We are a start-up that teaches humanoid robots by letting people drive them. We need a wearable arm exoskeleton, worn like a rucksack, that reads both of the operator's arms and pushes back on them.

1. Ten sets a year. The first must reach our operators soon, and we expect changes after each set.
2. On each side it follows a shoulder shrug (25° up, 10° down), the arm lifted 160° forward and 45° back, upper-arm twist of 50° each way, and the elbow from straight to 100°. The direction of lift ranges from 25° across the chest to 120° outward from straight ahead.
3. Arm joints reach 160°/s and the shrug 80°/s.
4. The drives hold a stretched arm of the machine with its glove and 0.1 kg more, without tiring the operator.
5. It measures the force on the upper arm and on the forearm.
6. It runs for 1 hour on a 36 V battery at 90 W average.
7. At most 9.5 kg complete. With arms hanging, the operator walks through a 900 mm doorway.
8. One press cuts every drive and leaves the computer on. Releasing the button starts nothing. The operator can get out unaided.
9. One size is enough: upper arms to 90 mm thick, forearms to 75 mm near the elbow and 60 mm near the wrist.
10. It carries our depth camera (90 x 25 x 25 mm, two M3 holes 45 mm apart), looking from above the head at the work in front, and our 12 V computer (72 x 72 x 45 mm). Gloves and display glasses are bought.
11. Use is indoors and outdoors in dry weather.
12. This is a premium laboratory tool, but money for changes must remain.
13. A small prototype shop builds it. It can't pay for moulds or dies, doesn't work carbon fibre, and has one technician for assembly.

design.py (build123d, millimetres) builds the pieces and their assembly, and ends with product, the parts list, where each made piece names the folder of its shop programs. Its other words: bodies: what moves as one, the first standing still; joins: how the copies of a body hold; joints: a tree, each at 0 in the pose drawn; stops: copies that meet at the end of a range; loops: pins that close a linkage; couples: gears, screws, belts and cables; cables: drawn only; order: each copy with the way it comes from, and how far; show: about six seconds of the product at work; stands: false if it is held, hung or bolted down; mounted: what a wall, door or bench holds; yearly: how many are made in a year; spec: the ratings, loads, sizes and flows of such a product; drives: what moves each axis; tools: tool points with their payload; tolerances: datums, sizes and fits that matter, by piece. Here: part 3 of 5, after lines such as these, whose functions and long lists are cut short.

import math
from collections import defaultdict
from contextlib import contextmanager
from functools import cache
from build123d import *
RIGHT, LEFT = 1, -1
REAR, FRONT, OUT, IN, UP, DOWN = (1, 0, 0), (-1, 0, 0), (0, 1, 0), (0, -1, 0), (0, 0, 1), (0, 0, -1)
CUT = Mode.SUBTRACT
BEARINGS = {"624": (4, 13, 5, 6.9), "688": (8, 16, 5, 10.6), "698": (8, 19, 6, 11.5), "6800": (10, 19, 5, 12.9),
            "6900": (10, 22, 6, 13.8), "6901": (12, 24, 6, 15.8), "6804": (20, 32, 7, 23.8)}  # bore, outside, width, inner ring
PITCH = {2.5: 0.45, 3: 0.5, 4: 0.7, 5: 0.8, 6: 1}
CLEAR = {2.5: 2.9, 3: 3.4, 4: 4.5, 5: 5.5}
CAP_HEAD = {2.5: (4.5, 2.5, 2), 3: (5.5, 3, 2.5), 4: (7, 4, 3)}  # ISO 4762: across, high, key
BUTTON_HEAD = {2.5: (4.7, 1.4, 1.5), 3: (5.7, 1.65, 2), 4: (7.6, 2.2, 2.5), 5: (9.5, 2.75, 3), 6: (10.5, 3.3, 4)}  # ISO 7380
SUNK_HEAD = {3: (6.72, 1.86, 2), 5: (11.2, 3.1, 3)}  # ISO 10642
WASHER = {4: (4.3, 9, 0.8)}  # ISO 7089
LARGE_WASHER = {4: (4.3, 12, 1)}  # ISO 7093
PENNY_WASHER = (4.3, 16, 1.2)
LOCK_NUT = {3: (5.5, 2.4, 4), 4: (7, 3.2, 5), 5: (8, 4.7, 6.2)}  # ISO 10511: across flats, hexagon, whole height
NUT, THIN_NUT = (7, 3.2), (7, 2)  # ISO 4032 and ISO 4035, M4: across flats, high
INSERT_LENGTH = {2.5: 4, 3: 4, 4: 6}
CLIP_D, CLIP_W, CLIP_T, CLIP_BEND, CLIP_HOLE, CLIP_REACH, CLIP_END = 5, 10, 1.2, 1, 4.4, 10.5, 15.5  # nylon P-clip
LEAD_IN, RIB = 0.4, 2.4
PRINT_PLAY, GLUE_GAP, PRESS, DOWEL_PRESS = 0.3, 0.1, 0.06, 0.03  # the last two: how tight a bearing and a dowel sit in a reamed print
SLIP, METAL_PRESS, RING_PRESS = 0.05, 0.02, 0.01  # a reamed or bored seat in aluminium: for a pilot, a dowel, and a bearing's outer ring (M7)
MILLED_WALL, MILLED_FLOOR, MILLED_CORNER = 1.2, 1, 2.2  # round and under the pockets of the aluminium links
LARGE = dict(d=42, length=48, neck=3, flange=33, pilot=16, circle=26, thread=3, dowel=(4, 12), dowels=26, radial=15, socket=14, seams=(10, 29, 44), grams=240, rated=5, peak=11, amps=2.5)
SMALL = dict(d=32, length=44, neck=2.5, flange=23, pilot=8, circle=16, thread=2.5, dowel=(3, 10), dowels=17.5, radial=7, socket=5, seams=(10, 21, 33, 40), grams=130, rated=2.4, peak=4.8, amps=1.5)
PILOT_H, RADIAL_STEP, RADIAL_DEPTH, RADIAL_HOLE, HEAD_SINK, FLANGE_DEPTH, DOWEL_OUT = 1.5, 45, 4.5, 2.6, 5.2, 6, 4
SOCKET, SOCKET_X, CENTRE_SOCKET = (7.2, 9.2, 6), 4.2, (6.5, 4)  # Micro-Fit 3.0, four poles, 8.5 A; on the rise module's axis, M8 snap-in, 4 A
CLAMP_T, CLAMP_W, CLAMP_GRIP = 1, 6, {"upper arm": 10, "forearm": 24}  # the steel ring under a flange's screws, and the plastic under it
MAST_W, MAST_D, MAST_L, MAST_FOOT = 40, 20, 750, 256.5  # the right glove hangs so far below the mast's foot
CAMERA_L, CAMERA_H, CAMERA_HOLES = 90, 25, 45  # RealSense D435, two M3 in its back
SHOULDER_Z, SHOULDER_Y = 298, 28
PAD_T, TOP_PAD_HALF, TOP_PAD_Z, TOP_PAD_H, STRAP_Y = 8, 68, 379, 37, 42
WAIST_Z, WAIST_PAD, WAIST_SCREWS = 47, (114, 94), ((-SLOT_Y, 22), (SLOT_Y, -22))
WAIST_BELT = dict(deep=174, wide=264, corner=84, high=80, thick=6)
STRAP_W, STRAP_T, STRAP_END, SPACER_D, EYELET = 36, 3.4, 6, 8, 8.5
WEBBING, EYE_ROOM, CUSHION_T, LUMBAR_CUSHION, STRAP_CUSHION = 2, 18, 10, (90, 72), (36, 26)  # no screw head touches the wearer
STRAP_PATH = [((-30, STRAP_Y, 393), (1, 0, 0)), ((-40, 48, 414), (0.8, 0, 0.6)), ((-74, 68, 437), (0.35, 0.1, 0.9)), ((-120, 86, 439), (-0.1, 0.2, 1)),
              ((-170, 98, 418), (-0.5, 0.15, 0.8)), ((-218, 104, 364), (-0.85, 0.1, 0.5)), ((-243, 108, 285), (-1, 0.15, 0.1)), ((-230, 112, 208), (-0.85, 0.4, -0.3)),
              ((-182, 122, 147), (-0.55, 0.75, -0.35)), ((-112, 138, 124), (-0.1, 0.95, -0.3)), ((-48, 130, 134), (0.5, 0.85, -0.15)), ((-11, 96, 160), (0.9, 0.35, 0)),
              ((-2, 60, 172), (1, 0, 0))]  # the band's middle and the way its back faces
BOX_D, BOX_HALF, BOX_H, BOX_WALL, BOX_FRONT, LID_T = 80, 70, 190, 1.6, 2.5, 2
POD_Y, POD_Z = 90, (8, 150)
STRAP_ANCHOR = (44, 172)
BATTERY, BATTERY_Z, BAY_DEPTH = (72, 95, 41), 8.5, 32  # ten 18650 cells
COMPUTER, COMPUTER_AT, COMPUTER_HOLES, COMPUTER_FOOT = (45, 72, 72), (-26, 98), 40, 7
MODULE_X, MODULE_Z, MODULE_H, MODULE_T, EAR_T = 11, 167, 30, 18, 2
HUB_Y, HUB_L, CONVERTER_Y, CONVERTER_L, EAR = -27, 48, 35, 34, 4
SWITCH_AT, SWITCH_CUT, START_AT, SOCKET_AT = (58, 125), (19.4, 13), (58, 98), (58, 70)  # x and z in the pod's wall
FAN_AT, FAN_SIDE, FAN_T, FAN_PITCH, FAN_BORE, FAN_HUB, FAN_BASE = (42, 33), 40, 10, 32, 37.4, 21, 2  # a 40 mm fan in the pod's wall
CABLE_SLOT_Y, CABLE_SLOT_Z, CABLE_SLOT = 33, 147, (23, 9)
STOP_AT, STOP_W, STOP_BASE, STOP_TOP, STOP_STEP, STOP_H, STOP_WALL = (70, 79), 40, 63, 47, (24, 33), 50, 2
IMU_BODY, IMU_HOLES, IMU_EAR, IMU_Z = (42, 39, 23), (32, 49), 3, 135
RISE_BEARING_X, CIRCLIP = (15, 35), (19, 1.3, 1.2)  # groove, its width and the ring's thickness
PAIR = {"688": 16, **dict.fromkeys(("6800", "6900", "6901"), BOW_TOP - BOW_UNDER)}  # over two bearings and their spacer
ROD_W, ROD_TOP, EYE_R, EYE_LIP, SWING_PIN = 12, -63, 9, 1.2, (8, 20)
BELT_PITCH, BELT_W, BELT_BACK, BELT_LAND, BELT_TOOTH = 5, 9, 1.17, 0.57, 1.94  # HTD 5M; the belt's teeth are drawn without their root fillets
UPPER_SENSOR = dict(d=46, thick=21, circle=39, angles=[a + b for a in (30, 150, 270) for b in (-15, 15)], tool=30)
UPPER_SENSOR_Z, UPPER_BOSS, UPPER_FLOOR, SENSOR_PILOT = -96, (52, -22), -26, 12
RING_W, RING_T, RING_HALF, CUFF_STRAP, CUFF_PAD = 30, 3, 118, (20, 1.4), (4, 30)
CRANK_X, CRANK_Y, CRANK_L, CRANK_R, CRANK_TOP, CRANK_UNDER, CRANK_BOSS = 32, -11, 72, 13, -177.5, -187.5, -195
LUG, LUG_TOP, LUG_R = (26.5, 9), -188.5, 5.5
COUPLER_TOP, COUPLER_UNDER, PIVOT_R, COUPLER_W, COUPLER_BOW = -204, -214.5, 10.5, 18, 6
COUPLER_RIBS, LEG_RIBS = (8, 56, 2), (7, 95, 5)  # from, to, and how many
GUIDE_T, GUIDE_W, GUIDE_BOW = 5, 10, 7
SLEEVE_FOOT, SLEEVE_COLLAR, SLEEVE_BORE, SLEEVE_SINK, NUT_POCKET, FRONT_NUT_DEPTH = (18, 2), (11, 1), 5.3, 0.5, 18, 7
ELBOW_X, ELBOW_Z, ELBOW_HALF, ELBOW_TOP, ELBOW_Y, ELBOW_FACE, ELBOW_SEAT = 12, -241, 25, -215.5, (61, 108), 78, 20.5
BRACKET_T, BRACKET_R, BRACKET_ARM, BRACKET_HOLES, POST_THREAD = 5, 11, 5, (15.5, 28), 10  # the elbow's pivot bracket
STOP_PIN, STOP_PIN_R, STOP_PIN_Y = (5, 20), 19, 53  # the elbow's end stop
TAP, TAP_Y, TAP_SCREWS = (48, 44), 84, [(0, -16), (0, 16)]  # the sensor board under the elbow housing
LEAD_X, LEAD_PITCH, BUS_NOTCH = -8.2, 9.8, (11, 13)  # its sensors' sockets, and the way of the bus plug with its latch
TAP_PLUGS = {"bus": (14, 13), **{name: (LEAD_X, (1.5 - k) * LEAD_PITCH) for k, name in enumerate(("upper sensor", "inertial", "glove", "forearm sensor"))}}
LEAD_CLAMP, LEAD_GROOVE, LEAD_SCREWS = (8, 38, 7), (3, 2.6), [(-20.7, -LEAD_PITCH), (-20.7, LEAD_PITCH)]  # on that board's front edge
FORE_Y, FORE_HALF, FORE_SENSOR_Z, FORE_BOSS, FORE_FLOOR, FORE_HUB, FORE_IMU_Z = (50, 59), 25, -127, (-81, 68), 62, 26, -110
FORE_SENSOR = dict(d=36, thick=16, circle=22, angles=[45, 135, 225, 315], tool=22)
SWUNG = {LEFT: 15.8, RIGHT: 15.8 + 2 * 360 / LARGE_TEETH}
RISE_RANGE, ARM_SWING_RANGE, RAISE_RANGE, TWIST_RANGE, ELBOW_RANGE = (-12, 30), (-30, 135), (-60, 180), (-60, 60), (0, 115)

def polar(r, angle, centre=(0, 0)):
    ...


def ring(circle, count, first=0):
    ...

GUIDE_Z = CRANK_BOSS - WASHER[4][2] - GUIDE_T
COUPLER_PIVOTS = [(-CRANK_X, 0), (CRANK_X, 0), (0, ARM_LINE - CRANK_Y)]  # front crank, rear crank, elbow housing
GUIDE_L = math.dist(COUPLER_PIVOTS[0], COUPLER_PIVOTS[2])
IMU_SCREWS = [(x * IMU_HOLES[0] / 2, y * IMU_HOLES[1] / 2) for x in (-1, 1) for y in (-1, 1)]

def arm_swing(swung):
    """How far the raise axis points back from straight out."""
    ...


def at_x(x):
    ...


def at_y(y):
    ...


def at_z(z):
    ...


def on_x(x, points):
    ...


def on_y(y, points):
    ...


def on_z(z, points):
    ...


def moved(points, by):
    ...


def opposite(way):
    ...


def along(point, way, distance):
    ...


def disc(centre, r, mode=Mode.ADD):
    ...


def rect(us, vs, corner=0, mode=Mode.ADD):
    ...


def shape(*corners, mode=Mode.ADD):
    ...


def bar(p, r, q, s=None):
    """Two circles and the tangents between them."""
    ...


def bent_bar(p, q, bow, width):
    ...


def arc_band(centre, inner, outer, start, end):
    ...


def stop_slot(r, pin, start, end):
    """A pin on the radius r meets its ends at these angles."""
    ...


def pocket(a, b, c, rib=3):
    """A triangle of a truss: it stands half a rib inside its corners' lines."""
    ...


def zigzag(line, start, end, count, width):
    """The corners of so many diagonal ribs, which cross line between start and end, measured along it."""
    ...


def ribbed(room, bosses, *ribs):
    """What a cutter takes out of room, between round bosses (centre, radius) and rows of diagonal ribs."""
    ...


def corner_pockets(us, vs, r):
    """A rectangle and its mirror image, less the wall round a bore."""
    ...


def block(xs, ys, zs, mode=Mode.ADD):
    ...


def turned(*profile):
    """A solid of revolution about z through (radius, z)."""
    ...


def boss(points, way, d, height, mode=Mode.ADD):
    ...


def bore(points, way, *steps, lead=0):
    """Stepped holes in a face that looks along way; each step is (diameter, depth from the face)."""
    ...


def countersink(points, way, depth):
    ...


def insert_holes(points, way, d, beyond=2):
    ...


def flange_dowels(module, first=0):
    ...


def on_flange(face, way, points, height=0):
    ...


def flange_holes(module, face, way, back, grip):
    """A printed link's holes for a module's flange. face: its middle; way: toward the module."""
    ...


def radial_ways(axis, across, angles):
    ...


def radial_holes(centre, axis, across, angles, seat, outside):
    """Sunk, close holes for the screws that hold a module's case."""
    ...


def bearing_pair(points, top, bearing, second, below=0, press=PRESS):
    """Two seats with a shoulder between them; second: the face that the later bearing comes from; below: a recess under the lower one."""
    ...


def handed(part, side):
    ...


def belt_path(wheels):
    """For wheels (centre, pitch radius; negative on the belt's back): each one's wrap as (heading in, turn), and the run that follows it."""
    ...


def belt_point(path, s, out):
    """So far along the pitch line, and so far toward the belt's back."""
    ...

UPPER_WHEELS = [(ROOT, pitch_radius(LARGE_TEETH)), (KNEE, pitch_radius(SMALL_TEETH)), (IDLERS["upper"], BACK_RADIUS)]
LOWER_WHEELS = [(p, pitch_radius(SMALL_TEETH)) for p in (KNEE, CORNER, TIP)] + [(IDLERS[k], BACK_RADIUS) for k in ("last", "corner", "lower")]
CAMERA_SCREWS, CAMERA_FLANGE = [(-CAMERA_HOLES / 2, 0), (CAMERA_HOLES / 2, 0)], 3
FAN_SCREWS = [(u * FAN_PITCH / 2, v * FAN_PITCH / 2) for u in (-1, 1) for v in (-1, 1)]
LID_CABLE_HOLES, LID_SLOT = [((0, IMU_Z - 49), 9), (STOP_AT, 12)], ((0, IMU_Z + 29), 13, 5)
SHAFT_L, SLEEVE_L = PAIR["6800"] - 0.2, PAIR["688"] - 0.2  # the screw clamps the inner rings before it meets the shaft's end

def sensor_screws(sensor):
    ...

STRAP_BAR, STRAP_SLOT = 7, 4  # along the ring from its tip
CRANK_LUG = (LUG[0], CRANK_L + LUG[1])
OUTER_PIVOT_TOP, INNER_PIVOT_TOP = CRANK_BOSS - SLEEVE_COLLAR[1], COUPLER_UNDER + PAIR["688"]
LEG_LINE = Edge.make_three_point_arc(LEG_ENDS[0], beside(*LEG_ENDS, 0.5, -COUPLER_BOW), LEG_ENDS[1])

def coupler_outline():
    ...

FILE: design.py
def coupler_pockets():
    front, rear, inner = COUPLER_PIVOTS
    bosses = [(p, PIVOT_R) for p in COUPLER_PIVOTS]
    with BuildSketch() as cross:
        bar(front, PIVOT_R - MILLED_WALL, rear)
    with BuildSketch() as leg:
        SlotArc(LEG_LINE, COUPLER_W - 2 * MILLED_WALL)
        rect((front[0], rear[0]), (-PIVOT_R, PIVOT_R), mode=CUT)
    return Sketch(ribbed(cross.sketch, bosses, zigzag(Edge.make_line(front, rear), *COUPLER_RIBS, 2 * PIVOT_R)).faces()
                  + ribbed(leg.sketch, bosses, zigzag(LEG_LINE, *LEG_RIBS, COUPLER_W)).faces())


@cache
def make_coupler(side):
    """The elbow's torque twists its leg, which the diagonal ribs and their floor bear."""
    front, rear, inner = COUPLER_PIVOTS
    with BuildPart() as coupler:
        extrude(at_z(COUPLER_UNDER) * coupler_outline(), amount=COUPLER_TOP - COUPLER_UNDER, dir=UP)
        boss(on_z(COUPLER_UNDER, [front, rear]), UP, 2 * PIVOT_R, OUTER_PIVOT_TOP - COUPLER_UNDER)
        boss(on_z(COUPLER_UNDER, [inner]), UP, 2 * PIVOT_R, PAIR["688"])
        extrude(at_z(COUPLER_TOP) * coupler_pockets(), amount=COUPLER_TOP - COUPLER_UNDER - MILLED_FLOOR, dir=DOWN, mode=CUT)
        bearing_pair([front, rear], OUTER_PIVOT_TOP, "688", DOWN, OUTER_PIVOT_TOP - PAIR["688"] - COUPLER_UNDER, RING_PRESS)
        bearing_pair([inner], INNER_PIVOT_TOP, "688", UP, press=RING_PRESS)
    return handed(coupler.part, side)


GUIDE_EYES = [(0, -GUIDE_L / 2), (0, GUIDE_L / 2)]


@cache
def make_guide_link():
    with BuildPart() as link:
        with BuildSketch() as outline:
            bent_bar(*GUIDE_EYES, -GUIDE_BOW, GUIDE_W)
            for centre in GUIDE_EYES:
                disc(centre, EYE_R)
            fillet([v for v in outline.vertices() if abs(v.Y) < GUIDE_L / 2 - 5], 4)
        extrude(amount=GUIDE_T)
        bore(on_z(GUIDE_T, GUIDE_EYES), UP, (BEARINGS["624"][1] + GLUE_GAP, GUIDE_T), lead=0.3)
    return link.part


SLEEVE_PROFILE = [(SLEEVE_BORE / 2, -SLEEVE_FOOT[1]), (SLEEVE_FOOT[0] / 2, -SLEEVE_FOOT[1]), (SLEEVE_FOOT[0] / 2, 0), (SLEEVE_COLLAR[0] / 2, 0), (SLEEVE_COLLAR[0] / 2, SLEEVE_COLLAR[1]),
                  (4, SLEEVE_COLLAR[1]), (4, SLEEVE_COLLAR[1] + SLEEVE_L - LEAD_IN), (4 - LEAD_IN, SLEEVE_COLLAR[1] + SLEEVE_L), (SLEEVE_BORE / 2, SLEEVE_COLLAR[1] + SLEEVE_L)]


@cache
def make_pivot_sleeve():
    with BuildPart() as sleeve:
        add(turned(*SLEEVE_PROFILE))
        bore([(0, 0, SLEEVE_COLLAR[1] + SLEEVE_L)], UP, (SLEEVE_BORE, SLEEVE_L), lead=SLEEVE_SINK)
    return sleeve.part


# ======================================================================== elbow and forearm
ELBOW_PIVOT = (-ELBOW_X, CRANK_L)
ELBOW_POST = (CRANK_LUG[0] - ELBOW_X, CRANK_LUG[1])
ELBOW_SCREWS, POST_TOP = (0, 90, 180), GUIDE_Z - WASHER[4][2] - ELBOW_Z
BRACKET_Z, BRACKET_LINE = ELBOW_TOP - ELBOW_Z - BRACKET_T, BRACKET_ARM - BRACKET_R
BRACKET_SCREWS = [p for s in BRACKET_HOLES for p in ((s, BRACKET_LINE), (BRACKET_LINE, s))]
STOP_PIN_AT, STOP_PIN_HOLE = polar(STOP_PIN_R, 90 - sum(ELBOW_RANGE) / 2), (STOP_PIN[0] - DOWEL_PRESS, STOP_PIN_Y + STOP_PIN[1] - ELBOW_Y[0] + 2)
TAP_Z = 1 - ELBOW_HALF


def bracket_outline():
    with BuildSketch() as outline:
        Circle(BRACKET_R)
        corners = (0, BRACKET_LINE), (BRACKET_HOLES[-1], BRACKET_LINE), LUG
        bar(corners[0], BRACKET_ARM, corners[1])
        for corner in corners[:2]:
            bar(corner, BRACKET_ARM, LUG, LUG_R)
        shape(*corners)
        bar((BRACKET_LINE, 0), BRACKET_ARM, (BRACKET_LINE, BRACKET_HOLES[-1]))
        fillet([v for v in outline.vertices() if abs(math.hypot(v.X, v.Y) - BRACKET_R) < 0.01 and v.X + v.Y > BRACKET_R / 2 and min(v.X, v.Y) > -BRACKET_ARM], 4.5)
    return outline.sketch


@cache
def make_pivot_bracket(side):
    """It carries both the coupler's pivot and the guide link's post, so that the twist's 350 N stay in metal.
    The elbow's torque tilts it, and its two arms lead that into four inserts, at 130 N."""
    with BuildPart() as bracket:
        extrude(bracket_outline(), amount=BRACKET_T, dir=UP)
        boss(on_z(0, [LUG]), UP, 2 * LUG_R, POST_TOP - BRACKET_Z)
        bore([(0, 0, BRACKET_T)], UP, (SLEEVE_FOOT[0] + SLIP, SLEEVE_FOOT[1]), (CLEAR[5], BRACKET_T), lead=0.3)
        bore(on_z(POST_TOP - BRACKET_Z, [LUG]), UP, (4, POST_THREAD), (4 - PITCH[4], POST_TOP - BRACKET_Z))
        countersink(on_z(BRACKET_T, BRACKET_SCREWS), UP, BRACKET_T)
    return handed(bracket.part, side)


@cache
def make_lead_clamp():
    """It stands on the sensor board and squeezes the four leads by 0.4 mm, so that no pull reaches their sockets."""
    wide, long, high = LEAD_CLAMP
    with BuildPart() as clamp:
        block((-ELBOW_HALF, wide - ELBOW_HALF), (-long / 2, long / 2), (0, high))
        with BuildSketch(at_x(-ELBOW_HALF)):
            with GridLocations(LEAD_PITCH, 0, 4, 1):
                SlotOverall(2 * LEAD_GROOVE[1], LEAD_GROOVE[0], rotation=90)
        extrude(amount=wide, mode=CUT)
        insert_holes(on_z(0, LEAD_SCREWS), DOWN, 2.5, 1.5)
    return clamp.part


def tap_plug(name, side):
    """Where a plug of the sensor board stands in the elbow housing: the board is the same on both sides."""
    x, y = TAP_PLUGS[name]
    return x, TAP_Y + side * y


@cache
def make_elbow_housing(side):
    """Its origin is where the elbow axis meets the wearer's arm."""
    top = ELBOW_TOP - ELBOW_Z
    with BuildPart() as housing:
        with BuildSketch(at_y(ELBOW_Y[0])):
            rect((-ELBOW_HALF, ELBOW_HALF), (TAP_Z, top), 2)
        extrude(amount=ELBOW_Y[1] - ELBOW_Y[0], dir=OUT)
        with BuildSketch(at_y(ELBOW_Y[0])):  # two bays for the sensor board's parts
            corner_pockets((5, ELBOW_HALF - RIB), (TAP_Z - 2, -5), SMALL["d"] / 2 + RIB)
        extrude(amount=ELBOW_Y[1] - ELBOW_Y[0] - 3, dir=OUT, mode=CUT)
        for way, y, wide, high in ((1, tap_plug("bus", side)[1], *BUS_NOTCH), (-1, TAP_Y, LEAD_CLAMP[1] + 2 * PRINT_PLAY, LEAD_CLAMP[2] + PRINT_PLAY)):  # for bus plug and lead clamp
            block((way * (ELBOW_HALF - RIB - 1), way * ELBOW_HALF), (y - wide / 2, y + wide / 2), (TAP_Z, TAP_Z + high), CUT)
        bore([(0, ELBOW_Y[1], 0)], OUT, (SMALL["d"] + PRINT_PLAY, ELBOW_Y[1] - ELBOW_FACE - SMALL["neck"]), (FORE_HUB + 2, ELBOW_Y[1] - ELBOW_Y[0]), lead=LEAD_IN)
        radial_holes((0, ELBOW_FACE + SMALL["radial"], 0), OUT, REAR, ELBOW_SCREWS, ELBOW_SEAT, ELBOW_HALF)
        with BuildSketch(at_z(top)):  # the bracket's bed and its nut's pocket
            add(Pos(*ELBOW_PIVOT) * bracket_outline())
            offset(amount=PRINT_PLAY / 2)
        extrude(amount=-BRACKET_T, mode=CUT)
        with BuildSketch(at_z(BRACKET_Z)):
            with Locations(ELBOW_PIVOT):
                RegularPolygon((LOCK_NUT[5][0] + PRINT_PLAY) / 2, 6, major_radius=False, rotation=90)
        extrude(amount=-LOCK_NUT[5][2], mode=CUT)
        bore(on_z(BRACKET_Z, [ELBOW_PIVOT]), UP, (CLEAR[5], 12))
        insert_holes(on_z(BRACKET_Z, moved(BRACKET_SCREWS, ELBOW_PIVOT)), UP, 3, 1.6)
        insert_holes(on_z(TAP_Z, moved(TAP_SCREWS, (0, TAP_Y))), DOWN, 2.5, 1.5)
        bore(on_y(ELBOW_Y[0], [STOP_PIN_AT]), IN, STOP_PIN_HOLE, lead=0.3)
    return handed(housing.part, side)


@cache
def make_forearm():
    sensor, edge, top, low = (0, FORE_SENSOR_Z), FORE_HALF - 1.5, -24, FORE_BOSS[0] + 1
    with BuildPart() as arm:
        with BuildSketch(at_y(FORE_Y[0])):
            bar((0, 0), FORE_HALF, sensor)
        extrude(amount=FORE_Y[1] - FORE_Y[0], dir=OUT)
        with BuildSketch(at_y(FORE_Y[1])) as cross:
            corners = [(-edge, top), (edge, top), (edge, low), (-edge, low)]
            for k in range(4):
                pocket(corners[k - 1], corners[k], (0, (top + low) / 2))
        extrude(amount=3, dir=IN, mode=CUT)
        extrude(cross.sketch.moved(Pos(0, FORE_Y[0] - FORE_Y[1], 0)), amount=3.6, dir=OUT, mode=CUT)  # the same toward the wearer
        with BuildSketch(at_y(FORE_Y[1])):
            disc(sensor, FORE_HALF)
            rect((-FORE_HALF, FORE_HALF), (FORE_SENSOR_Z, FORE_BOSS[0]))
        extrude(amount=FORE_BOSS[1] - FORE_Y[1], dir=OUT)
        with BuildSketch(at_y(FORE_Y[1])):  # the stop pin's slot: the arm can't be driven past straight, nor until the cuffs meet
            stop_slot(STOP_PIN_R, STOP_PIN[0], *[90 + angle - sum(ELBOW_RANGE) / 2 for angle in ELBOW_RANGE])
        extrude(amount=FORE_Y[1] - STOP_PIN_Y + 1, dir=IN, mode=CUT)
        with BuildSketch(at_y(FORE_Y[0])):  # pockets under the inertial sensor
            for way in (-1, 1):
                rect((way * RIB / 2, way * (FORE_HALF - RIB)), (FORE_BOSS[0] - RIB, FORE_SENSOR_Z + FORE_SENSOR["d"] / 2 + 1 + RIB), 2)
        extrude(amount=FORE_BOSS[1] - FORE_Y[0] - RIB, dir=OUT, mode=CUT)
        boss(on_y(FORE_BOSS[1], moved(IMU_SCREWS, (0, FORE_IMU_Z))), IN, 9, FORE_BOSS[1] - FORE_FLOOR + 1)
        boss([(0, FORE_Y[1], 0)], OUT, FORE_HUB, ELBOW_FACE - FORE_Y[1])
        flange_holes(SMALL, (0, ELBOW_FACE, 0), OUT, ELBOW_FACE - FORE_Y[0], CLAMP_GRIP["forearm"])
        bore(on_y(FORE_Y[0], [sensor]), IN, (FORE_SENSOR["d"] + 2, FORE_FLOOR - FORE_Y[0]), (SENSOR_PILOT + 0.2, FORE_FLOOR - FORE_Y[0] + 2), lead=LEAD_IN)
        block((-FORE_HALF, FORE_HALF), (FORE_Y[0], FORE_Y[0] + 9), (FORE_SENSOR_Z - 4.5, FORE_SENSOR_Z + 4.5), CUT)  # the sensor's cable leaves here
        countersink(on_y(FORE_BOSS[1], moved(sensor_screws(FORE_SENSOR), sensor)), OUT, FORE_BOSS[1] - FORE_FLOOR)
        insert_holes(on_y(FORE_BOSS[1], moved(IMU_SCREWS, (0, FORE_IMU_Z))), OUT, 3, 0.6)
    return arm.part


# ======================================================================== bought units
def module_case(size, on_axis=False):
    r, length = size["d"] / 2, size["length"]
    with BuildPart() as case:
        boss([(0, 0, -length)], UP, size["d"], length - size["neck"])
        chamfer(case.edges().filter_by(GeomType.CIRCLE), 0.5)
        for z in size["seams"]:  # between bearing, gear, motor and the driver's cover
            add(turned((r - 0.4, -z), (r + 0.1, 0.5 - z), (r + 0.1, -0.5 - z)), mode=CUT)
        bore([(0, 0, -size["neck"])], UP, (size["flange"] + 0.1, FLANGE_DEPTH + 1 - size["neck"]))
        bore(on_z(-size["neck"], ring((size["d"] + size["flange"]) / 2 - 0.5, 8, RADIAL_STEP / 2)), UP, (2.5, 1))  # the sunk heads of its own screws
        for angle in range(0, 360, RADIAL_STEP):
            bore([(*polar(r, angle), -size["radial"])], (*polar(1, angle), 0), (2.5, RADIAL_DEPTH))
        if on_axis:  # one keyed socket, which the lead reaches through the gear's cap
            boss([(0, 0, -length)], DOWN, *CENTRE_SOCKET)
            bore([(0, 0, -length - CENTRE_SOCKET[1])], DOWN, (CENTRE_SOCKET[0] - 1.5, CENTRE_SOCKET[1]))
        else:  # two keyed sockets: supply and CAN, in and out
            with Locations(*[(x, size["socket"], -length) for x in (-SOCKET_X, SOCKET_X)]):
                Box(*SOCKET, align=(Align.CENTER, Align.CENTER, Align.MIN), mode=CUT)
            bore([(0, -4, -length)], DOWN, (6, 1))
        bore(on_z(-length, ring(size["d"] - 7, 6, 150)[:5]), DOWN, (3, 1))  # the sunk screws of the driver's cover
    return case.part


def module_output(size):
    with BuildPart() as output:
        boss([(0, 0, 0)], DOWN, size["flange"], FLANGE_DEPTH + 1)
        boss([(0, 0, 0)], UP, size["pilot"], PILOT_H)
        chamfer(output.edges().group_by(Axis.Z)[-1], 0.3)
        bore(on_z(0, ring(size["circle"], 6)), UP, (size["thread"], FLANGE_DEPTH))
        bore(on_z(0, flange_dowels(size)), UP, (size["dowel"][0] + METAL_PRESS, DOWEL_OUT + 1), lead=0.2)
    return output.part


@cache
def make_large_module_case():
    return module_case(LARGE)


@cache
def make_rise_module_case():
    return module_case(LARGE, on_axis=True)


@cache
def make_large_module_output():
    return module_output(LARGE)


@cache
def make_small_module_case():
    return module_case(SMALL)


@cache
def make_small_module_output():
    return module_output(SMALL)


def sensor_holes(size):
    return [polar(size["circle"] / 2, angle) for angle in sorted({way * a % 360 for b in size["angles"] for a in (b, b + 180) for way in (-1, 1)})]


def force_sensor(size):
    """z = 0 is the face on the arm plate; the cuff's face is at -thick."""
    r, thick = size["d"] / 2, size["thick"]
    with BuildPart() as sensor:
        boss([(0, 0, 0)], DOWN, size["d"], thick)
        chamfer(sensor.edges().filter_by(GeomType.CIRCLE), 0.5)
        add(turned((r - 1, 3.5 - thick), (r, 3.5 - thick), (r, 2.5 - thick), (r - 1, 2.5 - thick)), mode=CUT)
        boss([(0, 0, -thick - PILOT_H)], UP, SENSOR_PILOT, thick + 2 * PILOT_H)
        boss([(r - 1, 0, -thick / 2)], REAR, 6, 6)  # cable gland
        bore(on_z(0, sensor_holes(size)), UP, (3, 6))
        bore(on_z(-thick, ring(size["tool"], 4, 45)), DOWN, (3, 6))
    return sensor.part


@cache
def make_upper_sensor():
    return force_sensor(UPPER_SENSOR)


@cache
def make_forearm_sensor():
    return force_sensor(FORE_SENSOR)


IMU_PLUG = (0, IMU_BODY[1] / 2 + 19, 12)


@cache
def make_imu():
    """Stands on z = 0; its socket looks along y."""
    with BuildPart() as imu:
        Box(*IMU_BODY, align=(Align.CENTER, Align.CENTER, Align.MIN))
        fillet(imu.edges().filter_by(Axis.Z) + imu.faces().sort_by(Axis.Z)[-1].edges(), 3)
        with BuildSketch():
            for x, y in IMU_SCREWS:
                bar((x, y / 2), 4, (x, y))
        extrude(amount=IMU_EAR)
        bore(on_z(IMU_EAR, IMU_SCREWS), UP, (3.2, IMU_EAR))
        boss([(0, IMU_BODY[1] / 2, IMU_PLUG[2])], OUT, 11, 4)
        boss([IMU_PLUG], IN, 8, 16)
    return imu.part


@cache
def make_camera_body():
    """Its back lies on z = 0."""
    with BuildPart() as camera:
        with BuildSketch():
            SlotOverall(CAMERA_L, CAMERA_H)
        extrude(amount=CAMERA_H)
        fillet(camera.faces().sort_by(Axis.Z)[0].edges(), 3)
        with BuildSketch(at_z(CAMERA_H)):
            SlotOverall(CAMERA_L - 5, CAMERA_H - 5)
        extrude(amount=-1.5, mode=CUT)
        bore(on_z(0, CAMERA_SCREWS), DOWN, (3, 4))
        bore([(0, -CAMERA_H / 2, 14)], IN, (5.5, 5))  # 1/4-20 socket
        block((-28, 28), (CAMERA_H / 2 - 1, CAMERA_H / 2), (7, 9), CUT)
    return camera.part


@cache
def make_camera_face():
    with BuildPart() as face:
        with BuildSketch(at_z(CAMERA_H)):
            SlotOverall(CAMERA_L - 5, CAMERA_H - 5)
        extrude(amount=-1.5)
        for x, d in ((-33, 9), (-12, 12), (17, 9), (32, 7)):
            bore([(x, 0, CAMERA_H)], UP, (d, 0.8), lead=0.6)
    return face.part


USB_PORTS, DC_PORT, PORT_Z, PORT_DEPTH = (-16, 12, 24), -27, 30, 4
COMPUTER_SCREW_HOLES = [(0, -COMPUTER_HOLES / 2), (0, COMPUTER_HOLES / 2)]

@cache
def make_computer():
    high, wide, deep = COMPUTER
    with BuildPart() as pc:
        with BuildSketch():
            RectangleRounded(wide, deep, 6)
        extrude(amount=high)
        chamfer(pc.faces().sort_by(Axis.Z)[-1].edges(), 1)
        with Locations((0, 0, high - 8)):
            with GridLocations(3, deep, 16, 2):
                Box(1.5, 3, 9, mode=CUT)
        with Locations(*[(x, deep / 2, PORT_Z) for x in USB_PORTS], (-9, -deep / 2, PORT_Z), (9, -deep / 2, PORT_Z)):
            Box(10, 2 * PORT_DEPTH, 5, mode=CUT)
        bore([(DC_PORT, deep / 2, PORT_Z)], OUT, (6, PORT_DEPTH))
        bore(on_z(0, COMPUTER_SCREW_HOLES), DOWN, (3, 6))
    return pc.part


@cache
def make_battery():
    with BuildPart() as pack:
        Box(*BATTERY, align=(Align.MIN, Align.CENTER, Align.MIN))
        fillet(pack.edges().filter_by(Axis.X), 8)
    return pack.part


def eared_module(length):
    ears = [(way * (length / 2 + EAR), way * 9) for way in (-1, 1)]
    with BuildPart() as unit:
        with BuildSketch():
            RectangleRounded(length, MODULE_H, 2)
        extrude(amount=MODULE_T)
        with BuildSketch():
            for x, y in ears:
                bar((x / 2, y), 3.5, (x, y))
        extrude(amount=EAR_T)
        bore(on_z(EAR_T, ears), UP, (3.2, EAR_T))
        with Locations((0, 0, MODULE_T)):  # keyed sockets
            with GridLocations(10, 0, length // 10, 1):
                Box(7, 5, 8, mode=CUT)
    return unit.part


@cache
def make_interface():
    return eared_module(HUB_L)


@cache
def make_converter():
    return eared_module(CONVERTER_L)


STOP_BUTTON = dict(thread=16, collar=20, collar_h=5, head=30, head_h=14, rise=27, travel=4, neck=9.5, nut=4, deep=28)


@cache
def make_stop_body():
    size = STOP_BUTTON
    with BuildPart() as body:
        boss([(0, 0, 0)], UP, size["collar"], size["collar_h"])
        fillet(body.edges().group_by(Axis.Z)[-1], 1.2)
        boss([(0, 0, 0)], DOWN, size["thread"], size["neck"])
        bore([(0, 0, size["collar_h"])], UP, (13.4, size["travel"] + 1))
    return body.part


@cache
def make_stop_head():
    size = STOP_BUTTON
    with BuildPart() as head:
        boss([(0, 0, size["rise"])], DOWN, size["head"], size["head_h"])
        fillet(head.edges().group_by(Axis.Z)[-1], size["head_h"] / 2)
        fillet(head.edges().group_by(Axis.Z)[0], 1.5)
        boss([(0, 0, size["collar_h"] - 0.8)], UP, 13.1, size["rise"] - size["collar_h"] - 2)
    return head.part


@cache
def make_stop_nut():
    with BuildPart() as nut:
        with BuildSketch(at_z(-STOP_WALL)):
            Circle(STOP_BUTTON["collar"] / 2)
            with PolarLocations(STOP_BUTTON["collar"] / 2, 12):
                Circle(1, mode=CUT)
            Circle(STOP_BUTTON["thread"] / 2, mode=CUT)
        extrude(amount=-STOP_BUTTON["nut"])
    return nut.part


@cache
def make_stop_contacts():
    top, deep = -STOP_BUTTON["neck"], -STOP_BUTTON["deep"]
    with BuildPart() as contacts:
        block((-10, 10), (-10, 10), (top - 6, top))
        fillet(contacts.edges().filter_by(Axis.Z), 2)
        for x in (-4.4, 4.4):
            block((x - 4.25, x + 4.25), (-8.9, 8.9), (deep, top - 6))
            for y in (-6.7, 6.7):
                block((x - 1.4, x + 1.4), (y - 0.25, y + 0.25), (deep - 6, deep))
    return contacts.part


START_BUTTON = dict(barrel=16, head=18, head_h=2, button=12, proud=0.3, travel=2.5, thread=15, deep=26, tab=7, nut=18, panel=2, light=14.4)
START_TABS = ring(8, 4)  # two for the contact and two for the lamp, round the spare break contact's


@cache
def make_start_body():
    size = START_BUTTON
    with BuildPart() as body:
        boss([(0, 0, 0)], UP, size["head"], size["head_h"])
        chamfer(body.edges().sort_by(Axis.Z)[-1], 0.8)
        boss([(0, 0, 0)], DOWN, size["barrel"], size["thread"])
        boss([(0, 0, 0)], DOWN, size["barrel"] - 2, size["deep"])
        with Locations(*on_z(-size["deep"], [(0, 0)] + START_TABS)):
            Box(0.5, 2.8, size["tab"], align=(Align.CENTER, Align.CENTER, Align.MAX))
        with Locations(*[Plane(p, z_dir=REAR) for p in on_z(2 - size["deep"] - size["tab"], [(0, 0)] + START_TABS)]):
            Cylinder(0.6, 1, mode=CUT)
        bore([(0, 0, size["head_h"])], UP, (size["light"], 0.25), (size["button"] + 0.2, 2.6 + size["travel"]))
    return body.part


@cache
def make_start_key():
    size = START_BUTTON
    with BuildPart() as key:
        boss([(0, 0, size["head_h"] - 2.5)], UP, size["button"], 2.5 + size["proud"])
        fillet(key.edges().sort_by(Axis.Z)[-1], 0.25)
    return key.part


@cache
def make_start_nut():
    with BuildPart() as nut:
        with BuildSketch(at_z(-START_BUTTON["panel"])):
            RegularPolygon(START_BUTTON["nut"] / 2, 6, major_radius=False)
            Circle(START_BUTTON["barrel"] / 2 + 0.04, mode=CUT)
        extrude(amount=-3)
    return nut.part


@cache
def make_switch_housing():
    with BuildPart() as housing:
        block((-10.5, 10.5), (-7.5, 7.5), (0, 2))
        fillet(housing.edges().filter_by(Axis.Z), 1)
        block((-9.45, 9.45), (-6.35, 6.35), (-12.5, 0))
        with BuildSketch(Plane.XZ):  # snap wedges
            for way in (-1, 1):
                shape((way * 9.4, -BOX_WALL + 0.4), (way * 10.15, -BOX_WALL - 0.5), (way * 9.4, -8))
        extrude(amount=2.9, both=True)
        block((-8.45, 8.45), (-5.65, 5.65), (-2, 2), CUT)
        for x in (0, 7):
            block((x - 0.4, x + 0.4), (-2.4, 2.4), (-20, -12.5))
    return housing.part


@cache
def make_switch_rocker():
    with BuildPart() as rocker:
        with BuildSketch(Plane.XZ):
            shape((-8.3, -2), (8.3, -2), (8.3, 5), (0, 2.3), (-8.3, 2.3))
        extrude(amount=5.5, both=True)
    return rocker.part


@cache
def make_charge_socket():
    with BuildPart() as socket:
        boss([(0, 0, 0)], DOWN, 12, 14)
        boss([(0, 0, 0)], UP, 13.8, 2)
        bore([(0, 0, 2)], UP, (6.3, 10))
        boss([(0, 0, -8)], UP, 2.45, 9)
        for y in (-4, 0, 4):
            block((-1.1, 1.1), (y - 0.2, y + 0.2), (-18.5, -14))
    return socket.part


@cache
def make_charge_nut():
    with BuildPart() as nut:
        with BuildSketch(at_z(-BOX_WALL)):
            RegularPolygon(7, 6, major_radius=False)
            Circle(6, mode=CUT)
        extrude(amount=-4.3)
    return nut.part


@cache
def make_fan_frame():
    """The air leaves toward -z."""
    with BuildPart() as frame:
        with BuildSketch():
            RectangleRounded(FAN_SIDE, FAN_SIDE, 3.4)
            Circle(FAN_BORE / 2, mode=CUT)
        extrude(amount=FAN_T)
        with BuildSketch():
            Circle(FAN_HUB / 2)
            with PolarLocations((FAN_HUB + FAN_BORE) / 4, 3, -90):
                Rectangle((FAN_BORE - FAN_HUB) / 2 + 2, 3.8)
        extrude(amount=FAN_BASE)
        bore(on_z(0, FAN_SCREWS), DOWN, (3.5, FAN_T))
    return frame.part


@cache
def make_fan_rotor():
    low, high = FAN_BASE + 0.4, FAN_T - 0.5
    with BuildPart() as rotor:
        with PolarLocations(FAN_HUB / 2 + 3, 7):  # flat blades
            with Locations((0, 0, (low + high) / 2)):
                Box(8.4, 9, 0.8, rotation=(38, 0, 0))
        boss([(0, 0, low)], UP, FAN_HUB, high - low)
    return rotor.part


CLIP_AXIS, CLIP_TOP = CLIP_D / 2 + CLIP_T, 2 * CLIP_T + 0.2


@cache
def make_cable_clip():
    """The cable runs along y, and the screw stands at x = CLIP_REACH."""
    loop, bend, upper = (CLIP_D + CLIP_T) / 2, CLIP_BEND + CLIP_T / 2, CLIP_TOP - CLIP_T / 2
    fall = math.degrees(math.asin((CLIP_AXIS - upper - bend) / (loop + bend)))
    x = polar(loop + bend, fall)[0]
    with BuildPart() as clip:
        with BuildLine(Plane.XZ) as path:
            Line((CLIP_END, CLIP_T / 2), (0, CLIP_T / 2))
            CenterArc((0, CLIP_AXIS), loop, -90, -270 - fall)
            CenterArc((x, upper + bend), bend, 180 - fall, 90 + fall)
            Line((x, upper), (CLIP_END, upper))
        with BuildSketch(Plane((CLIP_END, 0, CLIP_T / 2), x_dir=OUT, z_dir=FRONT)):
            Rectangle(CLIP_W, CLIP_T)
        sweep(path=path.line)
        bore([(CLIP_REACH, 0, CLIP_TOP)], UP, (CLIP_HOLE, CLIP_TOP))
        fillet(clip.edges().filter_by(Axis.Z).group_by(Axis.X)[-1], 0.4 * CLIP_W)
    return clip.part


@cache
def make_cable_grommet():
    """Its groove takes the box's front wall, from z = 0 up."""
    long, wide = CABLE_SLOT
    with BuildPart() as grommet:
        for z, high, more in ((-1, 1, 2), (0, BOX_FRONT, 0), (BOX_FRONT, 1, 2)):
            with BuildSketch(at_z(z)):
                SlotOverall(long + more, wide + more)
                SlotOverall(long - 2, wide - 2, mode=CUT)
            extrude(amount=high)
    return grommet.part


@cache
def make_cable_tie():
    """Round an arm's two cables, which run along z. Its head can't pass the grommet."""
    with BuildPart() as tie:
        with BuildSketch():
            SlotOverall(11.4, 6.5)
            rect((-2.2, 2.2), (2.3, 6.3), 0.5)
            SlotOverall(9.4, 4.5, mode=CUT)
        extrude(amount=2.5)
    return tie.part


@cache
def make_lid_grommet():
    r = LID_CABLE_HOLES[0][1] / 2
    with BuildPart() as grommet:
        add(turned((2.5, -1), (r + 1.5, -1), (r + 1.5, 0), (r, 0), (r, LID_T), (r + 1.5, LID_T), (r + 1.5, LID_T + 1), (2.5, LID_T + 1)))
    return grommet.part


def toothed_belt(wheels, grooves):
    """grooves: for each toothed wheel, the angle at which one of its grooves stands."""
    path, meshed, start = belt_path(wheels), [], 0
    for (p, r, way, turn, run), groove in zip(path, grooves + [None] * len(path)):
        wrap = r * math.radians(turn)
        if r > 0:
            first = r * math.radians(groove - way + 90) % BELT_PITCH
            meshed += [start + first + k * BELT_PITCH for k in range(int((wrap - first) / BELT_PITCH) + 1)]
        start += wrap + run
    teeth = [a + (b - a) * k / count for a, b in zip(meshed, meshed[1:] + [meshed[0] + start]) for count in [round((b - a) / BELT_PITCH)] for k in range(count)]
    arcs = [[belt_point(path, (s + u) % start, -BELT_LAND - depth) for u, depth in ((-1.45, 0), (0, BELT_TOOTH), (1.45, 0))] for s in teeth]
    backs = [[polar(r + BELT_BACK, way - 90 + turn * share, p) for share in (0, 0.5, 1)] for p, r, way, turn, run in path]
    loop = lambda parts: Wire([edge for a, b in zip(parts, parts[1:] + parts[:1]) for edge in (Edge.make_three_point_arc(*a), Edge.make_line(a[-1], b[0]))])
    with BuildPart() as belt:
        extrude(Face(loop(backs), [loop(arcs)]), amount=BELT_W / 2, both=True)
    return belt.part


@cache
def make_upper_belt():
    return toothed_belt(UPPER_WHEELS, [-SWUNG[RIGHT], -arm_swing(SWUNG[RIGHT])])


@cache
def make_lower_belt():
    return toothed_belt(LOWER_WHEELS, [-arm_swing(SWUNG[RIGHT])] * 3)


@cache
def make_cuff_strap(r):
    """Closes a ring of that outer radius across its gap, with a loop round each tip."""
    per_mm, thick, tip = math.degrees(1 / r), CUFF_STRAP[1], 180 - RING_HALF
    inside = tip + STRAP_BAR * per_mm
    with BuildPart() as strap:
        with BuildSketch():
            add(arc_band((0, 0), r, r + thick, -90 - inside, -90 + inside))
            for way in (-1, 1):
                add(arc_band((0, 0), r - RING_T - thick, r + thick, *sorted(-90 + way * a for a in (tip - thick * per_mm, inside + thick * per_mm))))
                add(arc_band((0, 0), r - RING_T, r, *sorted(-90 + way * a for a in (tip, inside))), mode=CUT)
        extrude(amount=CUFF_STRAP[0] / 2, both=True)
    return strap.part


STRAP_EYES = [(-MAST_D - PAD_T, STRAP_Y, TOP_PAD_Z), (0, STRAP_ANCHOR[0], STRAP_ANCHOR[1])]


@cache
def make_shoulder_strap(side):
    """From the mast's foot, as it lies on the wearer. Its halves overlap on the chest with hook-and-loop: that sets its length, and one pull opens it."""
    line = Edge.make_spline([Vector(p) for p, back in STRAP_PATH], tangents=[Vector(UP), Vector(IN)])
    planes = []
    for p, back in STRAP_PATH:
        run = line.tangent_at(Vector(p))
        planes.append(Plane(p, x_dir=run.cross(Vector(back)).normalized(), z_dir=run))
    (x0, y0, z0), (x1, y1, z1) = STRAP_EYES
    with BuildPart() as strap:
        add(Solid.make_loft([(plane * Face.make_rect(STRAP_W, STRAP_T)).outer_wire() for plane in planes]))
        add(Solid.make_loft([(plane * Pos(0, -STRAP_T / 2) * Face.make_rect(STRAP_W - 6, 1.6 * STRAP_T)).outer_wire() for plane in planes[4:8]]))
        block((x0 - STRAP_END, x0), (y0 - STRAP_W / 2 - 0.5, y0 + STRAP_W / 2 + 0.5), (z0 - 13, z0 + 16))  # padded ends, each with an eyelet in the bare webbing
        block((x1 - STRAP_END, x1), (y1 - 14, y1 + 18), (z1 - STRAP_W / 2 - 0.5, z1 + STRAP_W / 2 + 0.5))
        bore([along(p, FRONT, STRAP_END) for p in STRAP_EYES], FRONT, (EYE_ROOM, STRAP_END - WEBBING), (EYELET, STRAP_END))
    return handed(strap.part, side)


def belt_ring(inset):
    size = WAIST_BELT
    rect((inset - size["deep"], -inset), (inset - size["wide"] / 2, size["wide"] / 2 - inset), size["corner"] - inset, CUT if inset else Mode.ADD)


@cache
def make_waist_belt():
    size = WAIST_BELT
    with BuildPart() as belt:
        with BuildSketch():
            belt_ring(0)
            belt_ring(size["thick"])
        extrude(amount=size["high"] / 2, both=True)
        fillet(belt.edges().group_by(Axis.Z)[0] + belt.edges().group_by(Axis.Z)[-1], 2)
        with BuildSketch(at_z(size["high"] / 2 - 6), at_z(7 - size["high"] / 2)):  # two stitched seams
            belt_ring(0)
            belt_ring(0.6)
        extrude(amount=-1, mode=CUT)
        with BuildSketch(at_x(1 - size["deep"])):  # the hook-and-loop flap
            rect((-45, 45), (-32, 32), 14)
        extrude(amount=-3)
        bore(on_x(-size["thick"], WAIST_SCREWS), FRONT, (EYE_ROOM, size["thick"] - WEBBING), (EYELET, size["thick"]))
    return belt.part


HEADBAND, HEADBAND_AT, HEADBAND_TILT = (122, 82, 28), (-189, 0, 595), -8.5


@cache
def make_glasses_band():
    long, wide, high = HEADBAND
    with BuildPart() as band:
        with BuildSketch():
            Ellipse(long, wide)
            with Locations((4, 0)):
                Ellipse(long - 14, wide - 7, mode=CUT)
        extrude(amount=high / 2, both=True)
        with BuildSketch(at_x(-long + 8)):  # the bar with the displays
            SlotOverall(84, 20)
        extrude(amount=-22)
        fillet(band.faces().sort_by(Axis.X)[0].edges(), 6)
        for y in (-wide, wide):  # hinges of the temples
            block((-2, 12), (0.94 * y, 1.015 * y), (-high / 2, high / 2))
    return band.part


@cache
def make_glasses_visor():
    long, wide, high = HEADBAND
    with BuildPart() as visor:
        with BuildSketch(at_z(-high / 2)):
            Ellipse(long - 6, wide - 3)
            Ellipse(long - 9, wide - 6, mode=CUT)
            rect((-long, -long / 2), (-wide, wide), mode=Mode.INTERSECT)
        extrude(amount=-44)
        with BuildSketch(at_x(0)):  # two lenses with the nose between them
            for way in (-1, 1):
                rect((way * 7, way * 66), (-high / 2 - 44, 0), 14)
            rect((-10, 10), (-high / 2 - 12, 0))
        extrude(amount=-long, mode=Mode.INTERSECT)
    return visor.part


GLOVE_BACK = 50
GLOVE_FINGERS = [(-21, -36, 0, 96), (-1, -42, 5, 79), (17, -40, 14, 88), (34, -30, 18, 90)]  # knuckle x and z, spread, reach
GLOVE_IMU_Z = 8


@cache
def make_glove(side):
    """y is the back of the hand, -x the thumb's side, -z the fingers."""
    with BuildPart() as glove:
        for y, wide, front, back in ((26, 70, -40, 36), (40, 68, -38, 41), (GLOVE_BACK, 52, -26, 41)):
            with BuildSketch(at_y(y)):
                rect((-wide / 2, wide / 2), (front, back), 12 if y == GLOVE_BACK else 26)
        loft()
        for x, z, spread, reach in GLOVE_FINGERS:  # a servo at each knuckle, two curved bars and a finger cap
            with BuildSketch(Plane((x, 0, z), x_dir=(polar(1, spread - 90)[0], 0, polar(1, spread - 90)[1]), z_dir=(polar(1, spread)[0], 0, polar(1, spread)[1]))) as finger:
                bar((-10, 33), 10, (8, 33))
            extrude(amount=7.5, both=True)
            with BuildSketch(finger.workplanes[0]):
                bent_bar((8, 36), (reach, 42), 11, 7)
                bent_bar((reach, 42), (0.8 * reach, -8), 7, 6)
                disc((reach, 42), 5.5)
            extrude(amount=4, both=True)
            with BuildSketch(finger.workplanes[0]):
                bar((0.8 * reach - 9, -12), 5, (0.8 * reach + 7, -16))
            extrude(amount=8, both=True)
        with BuildSketch(at_y(12)):  # the thumb's bracket, and the wing that bears on the edge of the hand
            bar((-20, 6), 13, (-74, 46), 4)
            bent_bar((24, 4), (54, 42), -4, 19)
        extrude(amount=17, dir=OUT)
        with BuildSketch(at_y(17)):
            bar((-78, 44), 6, (-83, 22))
            bent_bar((-83, 22), (-156, 9), -5, 10)
            bent_bar((-156, 9), (-104, -18), -7, 8)
            bar((-104, -18), 3, (-85, -23))
            bar((-85, -23), 4.5, (-82, -7))
        extrude(amount=5, both=True)
        with BuildSketch(at_z(-8)):  # the strap round the palm
            rect((-40, 42), (-14, 34), 16)
            rect((-38, 40), (-12, 32), 14, CUT)
        extrude(amount=12, both=True)
        bore(on_y(GLOVE_BACK, moved(IMU_SCREWS, (0, GLOVE_IMU_Z))), OUT, (3, 6))
    return handed(glove.part, side)


# ======================================================================== standard parts
def screw(profile, d, length, key, top):
    with BuildPart() as part:
        add(profile)
        add(turned((0, -length), (0.38 * d, -length), (d / 2, 0.12 * d - length), (d / 2, min(top, 0) - 0.01 * (top == 0)), (0, min(top, 0) - 0.01 * (top == 0))))
        with BuildSketch(at_z(top)):
            RegularPolygon(key / 2, 6, major_radius=False)
        extrude(amount=-0.4 * d, mode=CUT)
    return part.part


@cache
def make_cap_screw(d, length):
    across, high, key = CAP_HEAD[d]
    return screw(turned((0, 0), (across / 2, 0), (across / 2, 0.9 * high), (0.45 * across, high), (0, high)), d, length, key, high)


@cache
def make_button_screw(d, length):
    across, high, key = BUTTON_HEAD[d]
    rim, crown = (across / 2, 0, 0.15 * high), (0.36 * across - 0.1 * d, 0, high)
    section = Wire([*Wire.make_polygon([crown, (0, 0, high), (0, 0, 0), (across / 2, 0, 0), rim], close=False).edges(), Edge.make_three_point_arc(rim, (0.42 * across, 0, 0.64 * high), crown)])
    return screw(Solid.revolve(Face(section), 360, Axis.Z), d, length, key, high)


@cache
def make_sunk_screw(d, length):
    across, high, key = SUNK_HEAD[d]
    return screw(turned((0, 0), (across / 2, 0), (d / 2, -high), (0, -high)), d, length, key, 0)


@cache
def make_set_screw(d, length):
    return screw(turned((0, 0), (d / 2, 0), (d / 2, -1), (0, -1)), d, length, d / 2, 0)


def plain_nut(flats, high):
    with BuildPart() as nut:
        with BuildSketch():
            RegularPolygon(flats / 2, 6, major_radius=False)
            Circle(2, mode=CUT)
        extrude(amount=high)
    return nut.part


@cache
def make_nut():
    return plain_nut(*NUT)


@cache
def make_thin_nut():
    return plain_nut(*THIN_NUT)


def tube(bore_d, outside, z0, z1):
    with BuildPart() as part:
        add(turned((bore_d / 2, z0), (outside / 2, z0), (outside / 2, z1), (bore_d / 2, z1)))
    return part.part


@cache
def make_washer(d):
    return tube(*WASHER[d][:2], 0, WASHER[d][2])


@cache
def make_large_washer(d):
    return tube(*LARGE_WASHER[d][:2], 0, LARGE_WASHER[d][2])


@cache
def make_penny_washer():
    return tube(*PENNY_WASHER[:2], 0, PENNY_WASHER[2])


@cache
def make_insert(d):
    return tube(d, d + 1, -INSERT_LENGTH[d], 0)


@cache
def make_round_spacer(length):
    return tube(4.3, SPACER_D, 0, length)


@cache
def make_dowel(d, length):
    with BuildPart() as pin:
        boss([(0, 0, 0)], UP, d, length)
        chamfer(pin.edges().filter_by(GeomType.CIRCLE), d / 10)
    return pin.part


@cache
def make_lock_nut(d):
    flats, hexagon, high = LOCK_NUT[d]
    with BuildPart() as nut:
        with BuildSketch():
            RegularPolygon(flats / 2, 6, major_radius=False)
        extrude(amount=hexagon)
        add(turned((0, hexagon), (0.47 * flats, hexagon), (0.4 * flats, high), (0, high)))
        bore([(0, 0, high)], UP, (d, high))
    return nut.part


@cache
def make_inner_ring(bearing):
    bore_d, outside, width, inner = BEARINGS[bearing]
    return tube(bore_d, inner, 0, width)


@cache
def make_outer_ring(bearing):
    """With its balls and shields."""
    bore_d, outside, width, inner = BEARINGS[bearing]
    r, rim, shield = outside / 2, outside / 2 - 0.14 * (outside - bore_d), inner / 2 + 0.05
    with BuildPart() as outer:
        add(turned((shield, 0.3), (rim, 0.3), (rim, 0), (r, 0), (r, width), (rim, width), (rim, width - 0.3), (shield, width - 0.3)))
    return outer.part


@cache
def make_circlip():
    inner, lug, band, gap = CIRCLIP[0] / 2, 4, 2.6, 3.6
    with BuildPart() as clip:
        with BuildSketch():
            disc((0, 0.2 * band), inner + 0.8 * band)
            rect((-gap / 2 - lug, gap / 2 + lug), (-inner - lug, -0.6 * inner))
            Circle(inner + lug, mode=Mode.INTERSECT)
            Circle(inner, mode=CUT)
            rect((-gap / 2, gap / 2), (-2 * inner, 0), mode=CUT)
            for way in (-1, 1):
                disc((way * (gap + lug) / 2, -10.9), 1, CUT)
        extrude(amount=CIRCLIP[2])
    return clip.part


@cache
def make_hammer_nut():
    with BuildPart() as nut:
        with BuildSketch(Plane.YZ):
            shape((-5, 0), (-5, -2.1), (-4, -3.1), (4, -3.1), (5, -2.1), (5, 0))
        extrude(amount=2.9, both=True)
        with BuildSketch() as neck:
            Rectangle(5.8, 5.8)
            fillet([v for v in neck.vertices() if v.X * v.Y > 0], 2.6)
        extrude(amount=1.3)
        Cylinder(2, 12, mode=CUT)
    return nut.part


# ======================================================================== where each copy stands, what holds it, and when it goes in
PLACES, BODIES = defaultdict(list), defaultdict(list)
JOINS, ORDER, JOINTS, STOPS, LOOPS, COUPLES, DRIVES, TOOLS = [], [], [], [], [], [], [], []
BENCH = [ORDER]
SIDES, HERE = {LEFT: "left", RIGHT: "right"}, [(0, 0, 0)]


def step(copies, way, travel, **how):
    first = not any("put" in s for s in BENCH[-1])
    BENCH[-1].append({"put": copies} if first else {"put": copies, **how} if "in_place" in how or "path" in how else {"put": copies, "from": way, "travel": travel, **how})
    return copies


def join(copies, host, kind):
    JOINS.extend([copy, host, kind] for copy in copies)


class Link:
    """A body and a frame on it, written for the right arm; on the left, points and directions are mirrored about the spine."""

    def __init__(self, body, place=Location(), side=RIGHT):
        self.body, self.place, self.side = body, place, side

    def then(self, body=None, at=(0, 0, 0), turn=(0, 0, 0)):
        return Link(f"{SIDES[self.side]} {body}" if body else self.body, self.place * Location(at, turn), self.side)

    def point(self, p):
        x, y, z = (self.place * Pos(*p)).position
        return [round(x, 5), round(self.side * y, 5), round(z, 5)]

    def way(self, v):
        x, y, z = (self.place * Pos(*v)).position - self.place.position
        return [round(x, 8), round(self.side * y, 8), round(z, 8)]

    def axis(self, v):
        return [self.side * c for c in self.way(v)]

    def own(self, name):
        return f"{SIDES[self.side].capitalize()} {name}"

    def add(self, name, points=HERE, z=UP, x=None):
        copies = []
        for p in points:
            PLACES[name].append(Plane(self.point(p), x_dir=self.way(x or (OUT if abs(z[0]) > 0.99 else tuple(Vector(z).cross(Vector(REAR).cross(Vector(z)))))), z_dir=self.way(z)).location)
            copies.append(f"{name}-{len(PLACES[name])}")
        BODIES[self.body] += copies
        return copies

    def fit(self, name, points=HERE, z=UP, x=None, come=None, travel=30, **how):
        return step(self.add(name, points, z, x), self.way(come or z), travel, **how)

    def screws(self, head, d, length, points, way):  # those in metal threads of moving links get medium thread locker, which isn't drawn
        return self.fit(f"{head} screw M{d}x{length}", points, way, travel=length + 2)

    def washers(self, d, points, way):
        return self.fit(f"Washer M{d}", points, way, travel=8)

    def inserts(self, d, points, way, host):
        join(self.fit(f"Insert M{d}", points, way, travel=16), host, "press")  # melted in with a hot iron

    def bearing(self, size, shaft, point, way, host, held="press", travel=16):
        """It goes into host, a piece of this body, until it stands on point; its inner ring turns with the body of shaft."""
        rings = self.add(f"Bearing {size} outer ring", [point], way) + Link(shaft.body, self.place, self.side).add(f"Bearing {size} inner ring", [point], way)
        join(rings[:1], host, held)
        return step(rings, self.way(way), travel)

    @contextmanager
    def aside(self, name, way, travel, **how):
        """What is built on the bench and then goes in as one."""
        BENCH.append([])
        yield
        ORDER.append({"group": name, "steps": BENCH.pop()})
        step([f"@{name}"], self.way(way), travel, **how)

    def hinge(self, on, axis, limits=None, drawn=0, name=None, at=(0, 0, 0)):
        joint = f"{SIDES[self.side]} {name}" if name else self.body
        JOINTS.append({"name": joint, "type": "hinge", "on": on.body, "moves": self.body, "at": self.point(at), "axis": self.axis(axis)})
        if limits:
            JOINTS[-1]["range"] = [round(v - drawn, 1) for v in limits]
        return joint

    def loop(self, other, at):
        LOOPS.append({"between": [self.body, other.body], "at": self.point(at), "axis": self.axis(UP)})


def module(size, holder, driven, face, way, x=None, name=None, **how):
    """A drive module: its case on holder, its flange on driven, whose frame has its origin on the module's axis."""
    name = name or ("Large module" if size is LARGE else "Small module")
    flange = along((0, 0, 0), way, Vector(face).dot(Vector(way)))
    parts = holder.add(f"{name} case", [face], way, x) + driven.add(f"{name} output", [flange], way, UP if way == FRONT else None)
    return step(parts, holder.way(how.pop("come", opposite(way))), size["length"] + 15, **how)


def case_screws(link, centre, axis, across, angles, seat, length, head="Cap"):
    for way in radial_ways(axis, across, angles):
        link.screws(head, 2.5, length, [along(centre, way, seat)], way)


def flange_pins(link, size, face, way, host):
    d, length = size["dowel"]
    join(link.fit(f"Dowel {d}x{length}", on_flange(face, way, flange_dowels(size), DOWEL_OUT - length), way, travel=length), host, "press")


def flange_screws(link, size, face, way, grip, length):
    link.screws("Cap", size["thread"], length, on_flange(face, way, ring(size["circle"], 6), -grip), opposite(way))


def clamp_flange(link, size, face, way, grip, length):
    link.fit("Large clamp ring" if size is LARGE else "Small clamp ring", [along(face, way, -grip)], opposite(way), travel=16)
    flange_screws(link, size, face, way, grip + CLAMP_T, length)


def end_stops(joint, between):
    STOPS.extend({"joint": joint, "at": end, "between": between} for end in next(j for j in JOINTS if j["name"] == joint)["range"])
    return joint


def drive(joint, parts, size, speed, gearing=1):
    DRIVES.append({"joint": joint, "by": parts, "rated": round(size["rated"] * gearing, 1), "peak": round(size["peak"] * gearing, 1), "speed": speed, "brake": False})


# ---- the frame
SPINE = Link("frame", Pos(0, 0, MAST_FOOT))
MAST_HEAD = SPINE.then(at=(-MAST_D, 0, MAST_L))
PLATE, LID = SPINE.then(at=(0, 0, SHOULDER_Z)), SPINE.then(at=(BOX_D, 0, 0))
TOP_PAD, WAIST = SPINE.then(at=(-MAST_D, 0, TOP_PAD_Z)), SPINE.then(at=(-MAST_D, 0, WAIST_Z))
STOP = LID.then(at=(LID_T, *STOP_AT))
STOP_HEAD = Link("stop button", STOP.place * Pos(STOP_H, 0, 0))
START = SPINE.then(at=(START_AT[0], POD_Y, START_AT[1]))
START_KEY = Link("start button", START.place)
FAN = SPINE.then(at=(FAN_AT[0], POD_Y - BOX_WALL, FAN_AT[1]))
ROTOR = Link("fan rotor", FAN.place)
HEAD = SPINE.then(at=HEADBAND_AT, turn=(0, HEADBAND_TILT, 0))
